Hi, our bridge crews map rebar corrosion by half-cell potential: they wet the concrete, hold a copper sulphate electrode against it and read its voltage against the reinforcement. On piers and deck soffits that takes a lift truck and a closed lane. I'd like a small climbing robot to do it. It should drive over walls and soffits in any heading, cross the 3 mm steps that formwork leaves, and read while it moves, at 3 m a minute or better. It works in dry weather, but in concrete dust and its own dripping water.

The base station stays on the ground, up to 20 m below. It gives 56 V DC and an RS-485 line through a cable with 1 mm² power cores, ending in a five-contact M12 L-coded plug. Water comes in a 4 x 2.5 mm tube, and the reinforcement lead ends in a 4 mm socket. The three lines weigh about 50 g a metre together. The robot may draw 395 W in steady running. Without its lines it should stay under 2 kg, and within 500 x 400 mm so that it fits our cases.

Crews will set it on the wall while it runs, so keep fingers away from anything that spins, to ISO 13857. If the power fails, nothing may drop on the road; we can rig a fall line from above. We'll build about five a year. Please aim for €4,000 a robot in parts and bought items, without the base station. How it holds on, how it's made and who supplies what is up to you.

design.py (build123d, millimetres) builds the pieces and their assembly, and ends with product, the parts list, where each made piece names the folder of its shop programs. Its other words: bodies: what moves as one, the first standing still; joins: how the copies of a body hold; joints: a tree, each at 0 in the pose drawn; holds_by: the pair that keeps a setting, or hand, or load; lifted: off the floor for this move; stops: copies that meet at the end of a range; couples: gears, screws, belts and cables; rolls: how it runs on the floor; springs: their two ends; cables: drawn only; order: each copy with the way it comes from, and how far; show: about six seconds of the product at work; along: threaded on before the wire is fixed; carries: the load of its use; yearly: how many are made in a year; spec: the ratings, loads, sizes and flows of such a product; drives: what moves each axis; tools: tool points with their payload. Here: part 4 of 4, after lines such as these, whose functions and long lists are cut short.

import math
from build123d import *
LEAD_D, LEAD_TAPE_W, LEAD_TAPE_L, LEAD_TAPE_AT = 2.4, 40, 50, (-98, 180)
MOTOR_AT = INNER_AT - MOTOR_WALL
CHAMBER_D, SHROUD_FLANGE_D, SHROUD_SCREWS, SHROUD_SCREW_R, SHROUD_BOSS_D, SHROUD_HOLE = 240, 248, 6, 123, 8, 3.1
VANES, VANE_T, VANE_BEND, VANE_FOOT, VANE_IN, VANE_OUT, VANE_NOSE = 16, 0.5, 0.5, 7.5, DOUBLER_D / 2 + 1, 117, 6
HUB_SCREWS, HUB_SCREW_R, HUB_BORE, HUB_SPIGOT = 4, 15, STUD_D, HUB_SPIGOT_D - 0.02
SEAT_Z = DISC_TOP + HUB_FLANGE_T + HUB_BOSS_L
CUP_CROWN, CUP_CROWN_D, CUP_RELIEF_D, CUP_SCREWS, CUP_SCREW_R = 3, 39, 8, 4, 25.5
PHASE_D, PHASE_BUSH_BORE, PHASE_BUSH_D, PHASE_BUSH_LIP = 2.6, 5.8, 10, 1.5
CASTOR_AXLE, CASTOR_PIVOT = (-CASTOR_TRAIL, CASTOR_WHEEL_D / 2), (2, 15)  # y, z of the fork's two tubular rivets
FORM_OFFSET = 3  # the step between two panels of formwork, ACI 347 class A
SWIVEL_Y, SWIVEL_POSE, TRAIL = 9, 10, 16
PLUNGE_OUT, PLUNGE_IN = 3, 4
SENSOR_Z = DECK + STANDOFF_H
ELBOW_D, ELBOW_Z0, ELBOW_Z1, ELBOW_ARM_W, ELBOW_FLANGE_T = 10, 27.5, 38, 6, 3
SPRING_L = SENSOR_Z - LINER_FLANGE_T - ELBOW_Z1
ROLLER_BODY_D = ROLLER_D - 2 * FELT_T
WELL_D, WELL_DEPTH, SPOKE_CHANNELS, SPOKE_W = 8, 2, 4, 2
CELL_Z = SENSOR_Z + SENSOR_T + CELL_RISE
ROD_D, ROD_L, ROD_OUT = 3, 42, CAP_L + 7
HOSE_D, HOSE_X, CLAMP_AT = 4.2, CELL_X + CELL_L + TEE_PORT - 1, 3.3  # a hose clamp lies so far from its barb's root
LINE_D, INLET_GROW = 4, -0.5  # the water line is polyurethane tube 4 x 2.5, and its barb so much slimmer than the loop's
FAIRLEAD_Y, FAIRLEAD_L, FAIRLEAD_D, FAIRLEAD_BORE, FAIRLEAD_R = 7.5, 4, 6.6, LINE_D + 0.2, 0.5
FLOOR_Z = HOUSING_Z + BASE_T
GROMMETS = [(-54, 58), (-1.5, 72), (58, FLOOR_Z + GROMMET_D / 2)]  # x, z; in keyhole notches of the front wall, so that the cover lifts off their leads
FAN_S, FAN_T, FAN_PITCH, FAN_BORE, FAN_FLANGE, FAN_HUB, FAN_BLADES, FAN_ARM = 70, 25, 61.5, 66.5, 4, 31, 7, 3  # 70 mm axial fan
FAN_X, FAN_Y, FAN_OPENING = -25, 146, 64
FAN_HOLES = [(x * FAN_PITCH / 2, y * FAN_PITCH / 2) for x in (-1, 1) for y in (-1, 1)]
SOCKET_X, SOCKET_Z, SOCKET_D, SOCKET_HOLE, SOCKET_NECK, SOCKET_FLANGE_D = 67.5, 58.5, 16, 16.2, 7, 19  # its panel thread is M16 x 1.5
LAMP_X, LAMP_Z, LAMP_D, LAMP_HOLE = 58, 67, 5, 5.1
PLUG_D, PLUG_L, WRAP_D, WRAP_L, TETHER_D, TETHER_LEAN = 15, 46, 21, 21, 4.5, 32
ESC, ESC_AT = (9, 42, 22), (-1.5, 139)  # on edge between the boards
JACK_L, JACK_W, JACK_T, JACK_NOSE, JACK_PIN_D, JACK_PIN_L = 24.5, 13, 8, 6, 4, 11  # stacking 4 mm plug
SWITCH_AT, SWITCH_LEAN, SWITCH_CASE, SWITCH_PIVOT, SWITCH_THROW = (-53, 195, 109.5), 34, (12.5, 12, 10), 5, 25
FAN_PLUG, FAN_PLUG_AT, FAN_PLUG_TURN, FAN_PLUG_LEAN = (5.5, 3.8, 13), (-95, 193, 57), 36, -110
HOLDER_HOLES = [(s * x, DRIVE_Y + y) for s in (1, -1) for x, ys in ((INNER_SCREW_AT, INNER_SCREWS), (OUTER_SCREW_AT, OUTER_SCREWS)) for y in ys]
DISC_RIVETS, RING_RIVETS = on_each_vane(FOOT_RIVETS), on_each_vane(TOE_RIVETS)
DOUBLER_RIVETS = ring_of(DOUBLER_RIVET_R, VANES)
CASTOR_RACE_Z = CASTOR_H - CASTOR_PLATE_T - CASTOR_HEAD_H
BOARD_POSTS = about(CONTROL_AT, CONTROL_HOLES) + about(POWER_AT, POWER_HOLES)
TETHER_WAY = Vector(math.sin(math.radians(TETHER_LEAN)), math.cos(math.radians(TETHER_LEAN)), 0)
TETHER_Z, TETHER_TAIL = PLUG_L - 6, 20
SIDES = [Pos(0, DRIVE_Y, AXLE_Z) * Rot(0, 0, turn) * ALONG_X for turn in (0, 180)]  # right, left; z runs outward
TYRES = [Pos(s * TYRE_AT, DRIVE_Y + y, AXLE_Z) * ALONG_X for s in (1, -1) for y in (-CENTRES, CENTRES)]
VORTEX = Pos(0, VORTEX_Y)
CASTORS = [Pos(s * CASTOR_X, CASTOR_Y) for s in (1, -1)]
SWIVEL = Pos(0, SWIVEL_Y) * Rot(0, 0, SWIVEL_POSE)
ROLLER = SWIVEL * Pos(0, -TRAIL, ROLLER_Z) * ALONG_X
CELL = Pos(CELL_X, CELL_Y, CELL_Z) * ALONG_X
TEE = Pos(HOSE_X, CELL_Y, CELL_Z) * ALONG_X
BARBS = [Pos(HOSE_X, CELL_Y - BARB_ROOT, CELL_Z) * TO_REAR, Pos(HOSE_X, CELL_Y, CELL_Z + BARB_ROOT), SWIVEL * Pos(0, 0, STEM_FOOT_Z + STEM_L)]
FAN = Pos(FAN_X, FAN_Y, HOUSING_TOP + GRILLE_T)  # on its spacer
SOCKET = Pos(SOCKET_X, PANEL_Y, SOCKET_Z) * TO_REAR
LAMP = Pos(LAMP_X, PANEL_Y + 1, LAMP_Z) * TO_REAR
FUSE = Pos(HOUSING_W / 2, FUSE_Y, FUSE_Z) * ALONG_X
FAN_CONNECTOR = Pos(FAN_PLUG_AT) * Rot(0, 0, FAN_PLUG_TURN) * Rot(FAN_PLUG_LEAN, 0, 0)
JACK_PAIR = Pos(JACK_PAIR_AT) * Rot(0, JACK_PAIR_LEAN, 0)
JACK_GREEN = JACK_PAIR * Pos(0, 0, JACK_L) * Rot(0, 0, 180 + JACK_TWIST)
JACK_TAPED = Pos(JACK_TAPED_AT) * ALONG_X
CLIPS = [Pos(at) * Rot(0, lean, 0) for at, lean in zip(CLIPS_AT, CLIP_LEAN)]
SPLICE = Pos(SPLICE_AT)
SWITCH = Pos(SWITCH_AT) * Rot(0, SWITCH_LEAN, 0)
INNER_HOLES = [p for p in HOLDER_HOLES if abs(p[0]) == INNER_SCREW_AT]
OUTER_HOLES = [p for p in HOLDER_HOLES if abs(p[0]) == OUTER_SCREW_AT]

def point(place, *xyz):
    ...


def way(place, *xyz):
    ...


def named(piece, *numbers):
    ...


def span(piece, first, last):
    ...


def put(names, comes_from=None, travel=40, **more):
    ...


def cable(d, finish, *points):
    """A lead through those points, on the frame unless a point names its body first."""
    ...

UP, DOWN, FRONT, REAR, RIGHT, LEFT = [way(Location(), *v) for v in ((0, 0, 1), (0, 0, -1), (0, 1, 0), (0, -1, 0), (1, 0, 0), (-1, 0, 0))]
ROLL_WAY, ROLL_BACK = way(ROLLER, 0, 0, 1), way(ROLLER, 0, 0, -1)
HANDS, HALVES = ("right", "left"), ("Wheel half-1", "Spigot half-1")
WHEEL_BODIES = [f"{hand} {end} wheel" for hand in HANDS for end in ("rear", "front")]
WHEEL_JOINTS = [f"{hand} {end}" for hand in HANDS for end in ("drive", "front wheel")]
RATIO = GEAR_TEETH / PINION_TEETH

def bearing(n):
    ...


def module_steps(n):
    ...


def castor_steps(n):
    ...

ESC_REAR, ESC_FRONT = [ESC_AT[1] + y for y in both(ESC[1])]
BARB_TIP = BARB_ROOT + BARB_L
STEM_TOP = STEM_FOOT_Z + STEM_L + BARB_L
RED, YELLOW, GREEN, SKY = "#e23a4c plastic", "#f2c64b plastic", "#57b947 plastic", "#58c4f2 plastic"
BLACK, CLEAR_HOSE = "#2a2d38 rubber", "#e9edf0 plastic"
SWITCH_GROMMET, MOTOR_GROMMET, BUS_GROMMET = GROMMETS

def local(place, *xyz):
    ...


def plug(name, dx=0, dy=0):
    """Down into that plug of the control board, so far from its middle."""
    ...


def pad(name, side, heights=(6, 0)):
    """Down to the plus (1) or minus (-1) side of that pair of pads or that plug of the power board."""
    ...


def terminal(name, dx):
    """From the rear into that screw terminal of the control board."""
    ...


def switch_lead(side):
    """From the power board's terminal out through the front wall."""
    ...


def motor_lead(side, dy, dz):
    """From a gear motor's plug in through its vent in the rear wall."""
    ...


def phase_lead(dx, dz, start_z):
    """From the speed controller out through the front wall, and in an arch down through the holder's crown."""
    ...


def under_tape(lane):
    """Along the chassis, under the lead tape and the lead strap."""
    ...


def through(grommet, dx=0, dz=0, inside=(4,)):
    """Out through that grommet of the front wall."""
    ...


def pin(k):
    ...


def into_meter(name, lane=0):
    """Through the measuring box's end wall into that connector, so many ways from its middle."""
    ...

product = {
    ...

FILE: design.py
    "bodies": {
        "frame": ["Chassis plate-1"],
        **{body: [f"{p}-{n}" for p in ("Axle", "Wheel gear", "Gear set screw", "Rim", "Tyre", "Tyre foam")] + span("Rim screw", 3 * n - 2, 3 * n) + span("Bearing inner ring", 2 * n - 1, 2 * n)
           for n, body in enumerate(WHEEL_BODIES, 1)},
        **{f"{hand} pinion": [f"{p}-{n}" for p in ("Pinion", "Pinion set screw", "Gear motor shaft")] for n, hand in enumerate(HANDS, 1)},
        "impeller": ["Impeller motor bell-1", "Impeller hub-1", "Hub nut-1", "Impeller disc-1", "Impeller ring-1", *span("Vane", 1, VANES), *span("Vane rivet", 1, len(DISC_RIVETS + RING_RIVETS)),
                     "Impeller doubler-1", *span("Doubler rivet", 1, len(DOUBLER_RIVETS)), *span("Impeller screw", 1, HUB_SCREWS)],
        **{f"{hand} castor fork": [f"Castor fork-{n}", f"Nose skid-{n}", *span("Skid screw", 2 * n - 1, 2 * n), *span("Skid nut", 2 * n - 1, 2 * n)] for n, hand in enumerate(HANDS, 1)},
        **{f"{hand} castor wheel": [f"Castor wheel-{n}"] for n, hand in enumerate(HANDS, 1)},
        "electrode fork": ["Main axle-1", "Hose end-2", "Hose clamp-3", "Collar-1", "Collar pin-1", "Elbow-1", "Elbow seal-1", "Fork-1", *span("Fork screw", 1, 4), *span("Fork nut", 1, 4), "Cover gasket-1", "Shaft cover-1",
                           *span("Cover screw", 1, 3), *span("Cover nut", 1, 3), "Water shaft-1", "Shaft end-1", "Shaft screw-1", *named("Bearing inner ring", 9, 10)],
        "electrode wheel": [*HALVES, *named("Hub seal", 1, 2), *named("Bearing outer ring", 9, 10), "Wet cover-1"],
        "fan rotor": ["Fan rotor-1"],
        "switch lever": ["Switch lever-1"],
    },
    "joins": [
        # Each bearing is also captive between the shoulder of its seat and that of its shaft.
        *[[f"Bearing outer ring-{n}", f"{'Inner' if n % 2 else 'Outer'} holder-{(n + 3) // 4}", "press"] for n in range(1, 9)],
        *[[ring, half, "press"] for n, half in enumerate(HALVES, 1) for ring in (f"Bearing outer ring-{8 + n}", f"Hub seal-{n}")],
        *[[f"Tyre-{n}", f"Rim-{n}", "glue"] for n in range(1, 5)],
        *[[a + "-1", b + "-1", "glue"] for a, b in (
            ("Inner skin", "Chassis plate"), ("Outer skin", "Chassis plate"), ("Edge tape", "Outer skin"), ("Masking tape", "Edge tape"), ("Lead tape", "Outer skin"), ("Lead strap", "Outer skin"),
            ("Taped coupler", "Masking tape"), ("Measuring box", "Outer skin"), ("Phase grommet", "Impeller holder"),
            ("Swivel bush", "Sensor plate"), ("Main axle", "Elbow"), ("Wet cover", "Wheel half"), ("Copper rod", "Electrode cap"), ("Porous plug", "Electrode tube"),
            ("Electrode tape", "Electrode tube"), ("Electrode tape", "Sensor plate"), ("Fluid connector", "Electrode tube"), ("Speed controller", "Housing base"), ("Pilot lamp", "Inlet bezel"), ("Plug wrap", "Tether plug"))],
        [*HALVES, "glue"], ["Wet cover-1", "Spigot half-1", "glue"],
        ["Bush liner-1", "Swivel bush-1", "press"], ["Collar pin-1", "Collar-1", "press"],
        *[[seal, "Electrode tube-1", "press"] for seal in named("Cap seal", 1, 2)],  # they hold the cap by friction, and let two fingers pull it out with 18 N
        *[[post, "Housing base-1", "press"] for post in span("Board post", 1, len(BOARD_POSTS))],
        *[[f"Drive plug-{n}", f"Gear motor-{n}", "press"] for n in (1, 2)],  # sprung contacts, plugged by hand
        ["Lead sleeve-1", "Copper rod-1", "crimp"],  # shrunk on by heat over a soldered joint
        ["Cable tie-1", "Electrode tube-1", "tie"], ["Nose tie-1", "Electrode tube-1", "tie"], ["Anchor tie-1", "Fluid connector-1", "tie"],
        *[join for n, (hose, barb) in enumerate((("Line end-1", "Fluid connector-1"), ("Hose end-1", "Fluid connector-1"), ("Hose end-2", "Main axle-1")), 1)
          for join in ([hose, barb, "press"], [f"Hose clamp-{n}", hose, "tie"])],
        ["Red plug-1", "Taped coupler-1", "press"], ["Red plug-2", "Green plug-1", "press"], ["Green plug-1", "Taped coupler-2", "press"],  # sprung pins, plugged by hand
    ],
    "joints": [
        *[{"name": joint, "type": "hinge", "on": "frame", "moves": body, "at": point(tyre, 0, 0, 0), "axis": LEFT} for joint, body, tyre in zip(WHEEL_JOINTS, WHEEL_BODIES, TYRES)],
        *[{"name": f"{hand} pinion", "type": "hinge", "on": "frame", "moves": f"{hand} pinion", "at": point(side, 0, 0, MOTOR_AT), "axis": LEFT} for hand, side in zip(HANDS, SIDES)],
        {"name": "impeller", "type": "hinge", "on": "frame", "moves": "impeller", "at": point(VORTEX, 0, 0, SEAT_Z + 10), "axis": UP},
        *[joint for hand, castor in zip(HANDS, CASTORS) for joint in (
            {"name": f"{hand} castor swivel", "type": "hinge", "on": "frame", "moves": f"{hand} castor fork", "at": point(castor, 0, 0, CASTOR_RACE_Z), "axis": UP},
            {"name": f"{hand} castor roll", "type": "hinge", "on": f"{hand} castor fork", "moves": f"{hand} castor wheel", "at": point(castor, 0, *CASTOR_AXLE), "axis": LEFT})],
        {"name": "electrode", "type": "turn-slide", "on": "frame", "moves": "electrode fork", "at": point(SWIVEL, 0, 0, SENSOR_Z), "axis": UP, "range": {"slide": [-PLUNGE_OUT, PLUNGE_IN]}, "holds_by": "load", "lifted": True},
        {"name": "electrode roll", "type": "hinge", "on": "electrode fork", "moves": "electrode wheel", "at": point(ROLLER, 0, 0, 0), "axis": ROLL_BACK},
        {"name": "fan", "type": "hinge", "on": "frame", "moves": "fan rotor", "at": point(FAN, 0, 0, FAN_T / 2), "axis": UP},
        {"name": "switch", "type": "hinge", "on": "frame", "moves": "switch lever", "at": point(SWITCH, 0, 0, SWITCH_PIVOT), "axis": FRONT, "range": [-SWITCH_THROW, 0], "holds_by": ["Switch lever-1", "Main switch-1"]},
    ],
    "stops": [{"joint": "electrode.slide", "at": -PLUNGE_OUT, "between": ["Collar-1", "Swivel bush-1"]}, {"joint": "electrode.slide", "at": PLUNGE_IN, "between": ["Main axle-1", "Bush liner-1"]}],
    "couples": [couple for n, hand in enumerate(HANDS, 1) for couple in (
        {"follows": f"{hand} pinion", "drive": f"{hand} drive", "ratio": -RATIO, "between": [f"Pinion-{n}", f"Wheel gear-{2 * n - 1}"]},
        {"follows": f"{hand} front wheel", "drive": f"{hand} pinion", "ratio": -1 / RATIO, "between": [f"Wheel gear-{2 * n}", f"Pinion-{n}"]})],
    "springs": [{"copy": "Plunge spring-1", "from": ["electrode fork", point(SWIVEL, 0, 0, ELBOW_Z1)], "to": ["frame", point(SWIVEL, 0, 0, ELBOW_Z1 + SPRING_L)]}],
    # The robot weighs 17.7 N, and its three lines 0.5 N a metre: 10 N when all 20 m hang from it.
    # Each side: 0.15 N m x 3.75 x 0.9 at 23 rpm, or 0.065 m/s; 0.38 N m holds the robot and all of its lines on a wall, and 0.56 takes them over a step.
    # Suction at 7800 rpm is 117 N without loss; the design counts on 95 N, which allows the air 10% of slip. Walls and guard brake with 0.36 N m, the spokes with 0.07 of it.
    # On a wall the tyres then bear 48 N. With 4 m of lines they need a friction of 0.51 in any heading; with 20 m, 0.56 nose up, 0.60 sideways, 0.67 nose down and 0.74 slanting down.
    # Under a soffit they keep 34 N with 4 m and 25 N with 20 m. A step in the formwork asks 0.39 and 0.55 there, and 0.66 and 0.81 up a wall.
    "drives": [
        *[{"joint": f"{hand} drive", "by": [f"Gear motor-{n}", f"Gear motor shaft-{n}"], "rated": 0.5, "peak": 0.75, "speed": 136} for n, hand in enumerate(HANDS, 1)],
        {"joint": "impeller", "by": ["Impeller motor stator-1", "Impeller motor bell-1"], "rated": 0.37, "peak": 0.41, "speed": 46800},
        {"joint": "fan", "by": ["Fan frame-1", "Fan rotor-1"], "rated": 0.002, "peak": 0.004, "speed": 18000},
    ],
    "tools": [{"on": "Wet cover-1", "at": point(SWIVEL, 0, -TRAIL, 0), "payload_kg": 0.2}],  # the electrode wheel presses with 2 N
    "rolls": {"along": FRONT, "wheels": [["right drive", "Tyre-1"], ["right front wheel", "Tyre-2"], ["left drive", "Tyre-3"], ["left front wheel", "Tyre-4"],
                                         ["right castor roll", "Castor wheel-1"], ["left castor roll", "Castor wheel-2"], ["electrode roll", "Wet cover-1"]]},
    # Supply rails
    #   56 V at the base station, 50 V after 20 m on cores of 1 mm2 (0.78 ohm); 7.9 A, and 8.9 A at the impeller's peak (12.5 A fuse, 16 A connector and holder):
    #     tether > socket pin 1 > fuse holder > power board J1 > converter; back by socket pin 2
    #   12 V, 41 A: converter > power board J3 > speed controller (30 A, 33 A at its peak),
    #     and its 2.5 A fuse > J4 > cores of 0.34 mm2 > control board J1 (1.4 A; fuses: bridges 1.5 A, fan 0.5 A, controller 0.5 A)
    #   5 V, 0.1 A: regulator U5 of the control board > controller and line driver, and through a resistor each > encoders, measuring board
    #   5 V isolated, 0.07 A: module A1 of the control board > the line driver's line side
    # Loads and inputs
    #   main switch: the converter's on/off pin, on J2 of the power board
    #   impeller motor, 35 A: speed controller, three phase leads; throttle and speed signal on J4 of the control board
    #   gear motors, 0.3 A, limited to 0.5 A, with their encoders: bridges U2 and U3, motor cores and encoder cables on J2 and J3
    #   fan, 0.17 A: J5; pilot lamp: J8; RS-485 pair and its common, the pair's screen, on socket pins 3 to 5: J7; measuring board: J6
    #   reference electrode and reinforcement, through the 4 mm plugs, and the two check clips: J1 of the measuring board
    # On a stop command, a lost link or a slowing impeller the bridges hold the wheels by their encoders, and the impeller runs on; the main switch shuts the converter, and so all drives, off.
    "cables": [
        # The three lines from the base station: power, water and reinforcement
        cable(TETHER_D, "#3b3d52 rubber", *[local(SOCKET, *(Vector(0, 0, TETHER_Z) + TETHER_WAY * r)) for r in (TETHER_TAIL - 6, TETHER_TAIL + 1)], (87, 59, 96), (99, 60, 120), (111, 60, 148), (120, 60, 175)),

        cable(LINE_D, CLEAR_HOSE, local(TEE, -BARB_TIP, 0, 0), *[(HOSE_X, FAIRLEAD_Y - y, CELL_Z) for y in (0, FAIRLEAD_L)], (26, -5, 60.5), (28, -11.5, 69), (35, -14, 84), (51, -14, 116), (69, -14, 149), (85, -14, 179)),
        cable(2.4, BLACK, local(JACK_TAPED, -5.5, 0, 29), (-57, 30, 34), (-70, 15, 33.5), (-72, 4, 36), (-64, 0, 49), (-47, 0, 75), (-30, 0, 105), (-11, 0, 134), (9, 0, 165), (27, 0, 200)),
        # Hose loop from the reference electrode to the main axle
        cable(HOSE_D, CLEAR_HOSE, local(TEE, 0, BARB_TIP, 0), local(TEE, 0, BARB_TIP + 12, 0), (24, 28, 103), (15, 20, 118), (3, 11, 109), ("electrode fork", 0, SWIVEL_Y, STEM_TOP + 8), ("electrode fork", 0, SWIVEL_Y, STEM_TOP)),
        # Measuring leads: the electrode's, and two to the reinforcement, of which the white one holds it at mid-supply
        cable(1.8, "#d9a48f plastic", local(CELL, 0, 0, -ROD_OUT), local(CELL, 0, 0, -ROD_OUT - 10), (-52, 30, 59), (-58, 32, 62), local(JACK_GREEN, -2, JACK_T / 2 - 0.5, 1)),
        cable(LEAD_D, SKY, local(JACK_PAIR, -6, 0, 0), (-93, 50, 53), (-99, 85, 51), (-97, 120, 46), *under_tape(0), (-58, 300, 35), (-44, 284, 39), *into_meter("inputs", 1)),
        cable(LEAD_D, SKY, local(JACK_TAPED, -6, 0, 0), (-88, 46, 39), (-93, 60, 43), (-95, 85, 44), (-93.5, 120, 42), *under_tape(1), (-59, 297.5, 35), (-45.5, 281, 39), *into_meter("inputs", 0)),
        cable(LEAD_D, "white plastic", local(JACK_TAPED, -5.5, 0, 22), (-68, 32, 35), (-84, 33, 38), (-97, 55, 45), (-104, 82, 50), (-102, 120, 48), *under_tape(-1), (-57, 302.5, 35), (-42.5, 287, 39), *into_meter("inputs", 2)),
        cable(3, BLACK, *plug("measuring")[::-1], (38, 175, 70), (50, 173.5, 70), (57.5, 172, 62), *through(BUS_GROMMET, inside=(7.5, 2)), (58, 215, 44), (54, 255, 36), (44, 276, 39), *into_meter("bus")),
        # Gear motors: two cores each, and the encoder's four-core cable. Their bare ends pass the vents to screw terminals, and they unplug at the motors
        *[lead for d, finish, dy, dz, at in ((1.2, GREEN, 1.1, 0.7, 6.35), (1.2, BLACK, 1.1, -0.7, 3.8), (2.2, BLACK, -0.8, 0, -2.5)) for lead in (
            cable(d, finish, *motor_lead(1, dy, dz), *terminal("right motor", at)),
            cable(d, finish, *motor_lead(-1, dy, dz), (-27 - dy, 108 + dy, 58 + dz), (-8, 107 + dy, 57 + dy + dz), (11 + at, 105 - dy, 56 + dz), *terminal("left motor", at)))],
        # 56 V, and the main switch
        cable(1.8, RED, pin(0), (69, 121, 62), (61, 131, 65), local(FUSE, -2.5, 0, -24)),
        cable(1.8, RED, local(FUSE, 2.5, 0, -24), (48, 150, 70), (28, 160, 75), (6, 166, 76), (-7, 176, 76), (-19, 177, 68), *pad("tether", 1)),
        cable(1.8, BLACK, pin(1), (63, 118, 66), (54, 128, 72), (28, 156, 75), (5, 163.5, 76), (-8, 174, 76), (-22, 175, 71), *pad("tether", -1)),
        cable(2.4, BLACK, *switch_lead(1), (-56, 196, 63), (-62, 197, 78), (-61, 195, 88), local(SWITCH, 4, 0, -11)),
        cable(2.4, BLACK, *switch_lead(-1), (-63, 196, 62), (-75, 196, 81), (-71, 195, 93), local(SWITCH, -4, 0, -11)),
        # 12 V; the slack of the speed controller's leads, of 2.5 mm2, hangs out of the open end
        cable(3, RED, *pad("impeller", 1)[::-1], (-54, 121, 70), (-66, 132, 73), (-82, 140, 70), (-92, 140, 80), (-94, 146, 95), (-102, 157, 96), (-101, 168, 84), (-92, 172, 72), (-82, 169, 65),
              (-74, 156, 64), (-73, 135, 62), (-74, 118, 62), (-67, 108, 66), (-56, 106, 68), (-24, 106, 68.5), (-12, 106.5, 68), (-3, 111, 66), (ESC_AT[0], ESC_REAR, 65)),
        cable(3, BLACK, *pad("impeller", -1)[::-1], (-61, 123, 65), (-70, 126, 67), (-83, 125, 66), (-94, 126, 76), (-97, 135, 94), (-98, 146, 103), (-99, 158, 100), (-93, 163, 82), (-86, 160, 68), (-78, 154, 60),
              (-74, 135, 58), (-74, 118, 58), (-67, 108, 62), (-56, 106, 64), (-24, 106, 64.5), (-12, 106.5, 64), (-3, 111, 62), (ESC_AT[0], ESC_REAR, 61)),
        *[cable(1.3, finish, *pad("control", k, (6, 10)), (-36, 111, 66 - k), (-12, 110.5, 66 - k), (-7.8, 114, 66 - k), (-7.5, 120, 66 - k), (-7.5, 160, 61 - k), (-7.3, 170, 61 - k), (0, 177, 62 - k), (12, 176, 68 - k), *plug("supply", -k))
          for finish, k in ((RED, 1), (BLACK, -1))],
        # Impeller motor's phases, and the three-core lead for throttle and speed
        *[cable(PHASE_D, finish, *phase_lead(dx, dz, z)) for finish, dx, dz, z in ((RED, -1.3, -0.75, 58), (BLACK, 1.3, -0.75, 61.5), (YELLOW, 0, 1.5, 65))],
        cable(1.6, "white plastic", (ESC_AT[0], 130, FLOOR_Z + ESC[2]), (0, 132, 73), (5, 138, 74), (9, 142.5, 69), *plug("throttle")),
        # Fan, on both sides of its connector; pilot lamp; RS-485 pair and common
        *[lead for finish, dy in ((RED, -1), (YELLOW, 1)) for lead in (
            cable(1.3, finish, local(FAN, -FAN_HUB / 2, dy, FAN_T + 0.7), local(FAN, -FAN_S / 2, dy, FAN_T + 1), (-64, FAN_Y + dy, 102), (-66, 152 + dy, 90), (-80, 168 + dy, 86), (-88, 180 + dy, 72),
                  *[local(FAN_CONNECTOR, dy, 0, z) for z in (-4, 0)]),
            cable(1.3, finish, *[local(FAN_CONNECTOR, dy, 0, FAN_PLUG[2] + z) for z in (0, 2)], (-101 + dy, 208 + dy, 47), (-92 + dy, 198 + dy, 49), (-87, 178 + dy, 58), (-80, 174.5 + dy, 70), (-60, 180.5 + dy, 69),
                  (-22, 181 + dy, 60), (-3, 179.5 + dy, 57), (4, 172 + dy, 62), (7, 168.5 + dy, 66), *plug("fan", dy=dy)))],
        *[cable(1.2, finish, local(LAMP, 1.25 * k, 0, -4), (LAMP_X + 1.25 * k, 112, LAMP_Z), (58 + k, 123, 67), (48, 134 + k, 69), *plug("lamp", dy=k)) for finish, k in ((YELLOW, -1), (BLACK, 1))],
        *[cable(1.2, finish, pin(3 + k), (SOCKET_X + 2 * k, 124, 55), (62 + 1.5 * k, 145, 54), (53 + 1.5 * k, 156 + k, 60), (46.5 + k, 162 + 2 * k, 68), *plug("line", dy=2 * k))
          for finish, k in ((GREEN, -1), (BLACK, 0), ("white plastic", 1))],
        # Check leads for a known cell, each spliced to a core of its own
        cable(1.6, BLACK, local(CLIPS[0], 0, 0, 3), (24, 167, 85), (17, 176, 86), (12, 187, 92), (2, 190.5, 94), local(SPLICE, 0, -1.5, 1)),
        cable(1.6, BLACK, local(CLIPS[1], 0, 0, 3), (22, 180, 90), (18, 184, 98), (19, 186, 107), (9, 188, 109), (4, 192, 101), (-1, 194, 96.5), local(SPLICE, 0, 1.5, 1)),
        *[cable(1.2, BLACK, local(SPLICE, -1, 1.5 * k, 1), (-9, 195 + k, 88), (-30 - k, 215, 62), (-42 - k, 250, 44), (-41 - k, 265 + k, 41), *into_meter("inputs", (k - 3) / 2)) for k in (-1, 1)],
    ],
    "order": [
        put("Chassis plate-1"), put("Inner skin-1", DOWN, 15), put(span("Guard nut", 1, SHROUD_SCREWS), UP, 15), put("Outer skin-1", UP, 15),
        put("Edge tape-1", UP, 15), put("Masking tape-1", UP, 15),
        put(span("Leg screw", 1, 4), DOWN), put(span("Leg nut", 1, 4), UP), put(span("Leg", 1, 4), UP),
        put(named("Stand-off", 1, 2), UP), put(span("Stand-off screw", 1, 4), DOWN),
        *module_steps(1), *module_steps(2),
        put(span("Inner holder screw", 1, len(INNER_HOLES)) + span("Outer holder screw", 1, len(OUTER_HOLES)), UP), put(span("Holder nut", 1, len(HOLDER_HOLES)), DOWN),
        *castor_steps(1), *castor_steps(2), put("Nose lip-1", UP, 15), put(span("Castor screw", 1, 8), UP), put(span("Castor nut", 1, 8), DOWN),
        put(named("Nose skid", 1, 2), DOWN), put(span("Skid screw", 1, 4), RIGHT, 30), put(span("Skid nut", 1, 4), LEFT, 10),
        {"group": "electrode wheel", "steps": [
            put("Wheel half-1"), put("Spigot half-1", ROLL_WAY, 15), put("Hub seal-1", ROLL_BACK, 15), put("Hub seal-2", ROLL_WAY, 15),
            put(bearing(9), ROLL_BACK, 15), put(bearing(10), ROLL_WAY, 15), put("Wet cover-1", in_place="wound")]},
        {"group": "electrode castor", "steps": [
            put("Fork-1"), put("Elbow seal-1", way(SWIVEL, 0, 1, 0), 15), put("Elbow-1", way(SWIVEL, 0, 1, 0), 15), put(span("Fork screw", 1, 4), way(SWIVEL, 0, -1, 0), 25), put(span("Fork nut", 1, 4), way(SWIVEL, 0, 1, 0), 4),
            put(span("Cover nut", 1, 3), ROLL_WAY, 6), put("@electrode wheel", DOWN), put("Water shaft-1", ROLL_BACK), put("Shaft end-1", ROLL_WAY, 15), put("Shaft screw-1", ROLL_WAY, 20),
            put("Cover gasket-1", ROLL_BACK, 15), put("Shaft cover-1", ROLL_BACK, 15), put(span("Cover screw", 1, 3), ROLL_BACK, 20), put("Main axle-1", UP, 15), put("Plunge spring-1", UP, 55)]},
        {"group": "electrode cap", "steps": [put("Electrode cap-1"), put("Cap seal-1", RIGHT, 10), put("Cap seal-2", RIGHT, 10), put("Copper rod-1", LEFT, 45), put("Lead sleeve-1", LEFT, 15)]},
        {"group": "reference electrode", "steps": [
            put("Electrode tube-1"), put("Porous plug-1", RIGHT, 10), put("Fluid connector-1", RIGHT, 15), put("@electrode cap", LEFT, 40)]},  # filled before it is capped
        {"group": "sensor head", "steps": [
            put("Sensor plate-1"), put("Swivel bush-1", UP, 20), put("Bush liner-1", DOWN, 20), put("@electrode castor", DOWN, 50), put("Collar-1", UP, 25), put("Collar pin-1", ROLL_WAY, 10)]},
        put("@sensor head", UP, 60), put(span("Stand-off screw", 5, 10), UP), put("@reference electrode", UP), put(["Cable tie-1", "Nose tie-1"], in_place="tied"), put("Electrode tape-1", UP, 15),
        put("Line end-1", REAR, 20), put(named("Hose end", 1, 2), UP, 10), put([*span("Hose clamp", 1, len(BARBS)), "Anchor tie-1"], in_place="tied"),
        {"group": "vortex motor", "steps": [
            put(["Impeller motor stator-1", "Impeller motor bell-1"]), put("Impeller hub-1", DOWN), put("Hub nut-1", DOWN),
            put("Impeller holder-1", UP), put(span("Impeller motor screw", 1, 4), UP), put("Phase grommet-1", UP, 10)]},
        put("@vortex motor", UP), put(span("Flange screw", 1, CUP_SCREWS), DOWN),
        {"group": "power module", "steps": [put("Power board-1"), put("Converter-1", UP), put(span("Converter screw", 1, 4), DOWN, 15)]},  # then its pins are soldered
        {"group": "power tray", "steps": [
            put("Housing base-1"), put(span("Board post", 1, len(BOARD_POSTS)), DOWN, 10), put(named("Vent grommet", 1, 2), REAR, 10),
            put("Tether socket-1", FRONT, 20), put("Inlet bezel-1", REAR, 20), put(named("Bezel screw", 1, 2), REAR, 15), put(named("Bezel nut", 1, 2), FRONT, 10),
            put("Socket nut-1", REAR, 20), put("Pilot lamp-1", FRONT, 15),
            put("@power module", UP), put("Control board-1", UP), put(span("Board screw", 1, len(BOARD_POSTS)), UP), put("Speed controller-1", UP),
            put(["Open end-1", "Closed end-1"], UP), put(span("End screw", 1, 4), DOWN, 15), put("Fuse holder-1", RIGHT, 30), put("Fuse holder nut-1", LEFT, 24)]},
        put("@power tray", UP), put(span("Pillar", 1, 4), UP), put("Drive plug-1", LEFT, 8), put("Drive plug-2", RIGHT, 8),
        {"group": "impeller", "steps": [
            put("Impeller disc-1"), put("Impeller doubler-1", DOWN, 20), put(span("Doubler rivet", 1, len(DOUBLER_RIVETS)), UP, 10),
            put(span("Vane", 1, VANES), DOWN, 20), put(span("Vane rivet", 1, len(DISC_RIVETS)), UP, 10),
            put("Impeller ring-1", DOWN, 20), put(span("Vane rivet", len(DISC_RIVETS) + 1, len(DISC_RIVETS + RING_RIVETS)), DOWN, 10)]},
        put("@impeller", DOWN), put(span("Impeller screw", 1, HUB_SCREWS), DOWN),
        put("Shroud-1", DOWN), put("Guard-1", DOWN), put(span("Guard screw", 1, SHROUD_SCREWS), DOWN), put("Relief tie-1", in_place="tied"),
        {"group": "cover", "steps": [
            put("Housing cover-1"), put(span("Grommet", 1, len(GROMMETS)), DOWN),
            put("Fan spacer-1", UP, 15), put(["Fan frame-1", "Fan rotor-1"], UP), *[put(f"Fan nut-{n}", way(FAN, *Vector(x, y).normalized()), 12) for n, (x, y) in enumerate(2 * FAN_HOLES, 1)],
            put("Fan grille-1", DOWN), put(span("Fan screw", 1, 4), DOWN, 15), put("Fan grille-2", UP, 15), put(span("Grille screw", 1, 4), UP, 15)]},
        put("@cover", UP, 50), put(span("Housing screw", 1, 4), UP), put("Fan connector-1", UP),
        put("Measuring box-1", UP), put("Measuring board-1", UP), put("Measuring lid-1", UP), put(named("Lid screw", 1, 2), UP), put(["Lead tape-1", "Lead strap-1"], UP, 10),
        put("Tether plug-1", REAR, 15), put("Plug wrap-1", in_place="wound"),
        {"group": "reinforcement plug", "steps": [put("Taped coupler-1"), put("Red plug-1", LEFT, 20)]}, put("@reinforcement plug", UP, 15),
        {"group": "electrode plugs", "steps": [put("Green plug-1"), put("Taped coupler-2", way(JACK_PAIR, 0, 0, 1), 20), put("Red plug-2", way(JACK_PAIR, 0, 0, -1), 15)]},
        put("@electrode plugs", UP), put(["Red clip-1", "Black clip-1", "Taped splice-1"], UP),
        put(["Main switch-1", "Switch nut-1", "Switch lever-1"], UP),
    ],
    "show": [
        {"move": {"impeller": -540, "fan": 360, "electrode.turn": -SWIVEL_POSE}, "seconds": 0.8},
        {"move": {"roll": 150, "impeller": -1980, "fan": 1260}, "seconds": 1.5, "steady": True},
        {"move": {"roll": 190, "electrode.slide": FORM_OFFSET, "impeller": -2340, "fan": 1500}, "seconds": 0.4, "steady": True},
        {"move": {"roll": 230, "electrode.slide": 0, "impeller": -2700, "fan": 1740}, "seconds": 0.4, "steady": True},
        {"move": {"roll": 180, "electrode.turn": 180 - SWIVEL_POSE, "right castor swivel": 180, "left castor swivel": -180, "impeller": -3660, "fan": 2340}, "seconds": 1, "steady": True},
        {"move": {"roll": 30, "impeller": -5100, "fan": 3240}, "seconds": 1.5, "steady": True},
        {"move": {"switch": -SWITCH_THROW}, "seconds": 0.4},  # off
    ],
    "carries": [{"on": ["Shroud-1", "Impeller holder-1"], "newtons": 120}],  # the most with which the vortex draws the chassis to the concrete
    "spec": {
        "grams": 1600,
        "volts": 56, "watts": 395,
        "loads": [{"on": "Fork-1", "newtons": 20, "way": RIGHT}, {"on": "Tether plug-1", "newtons": 10, "way": REAR},  # a knock on the electrode; the drag of the hanging tether
                  {"on": "Anchor tie-1", "newtons": 20, "way": UP}],  # a snag of the water line
        "flows": [{"of": "water", "bar": 0.2, "in": point(TEE, 3 - BARB_TIP, 0, 0), "out": point(TEE, 0, BARB_TIP - 3, 0), "bore": 1.5},
                  {"of": "water", "bar": 0.2, "in": point(SWIVEL, 0, 0, STEM_TOP - 3), "out": point(ROLLER, ROLLER_BODY_D / 2 - 3, 0, WELL_DEPTH / 2), "bore": 1.2}],
    },
}
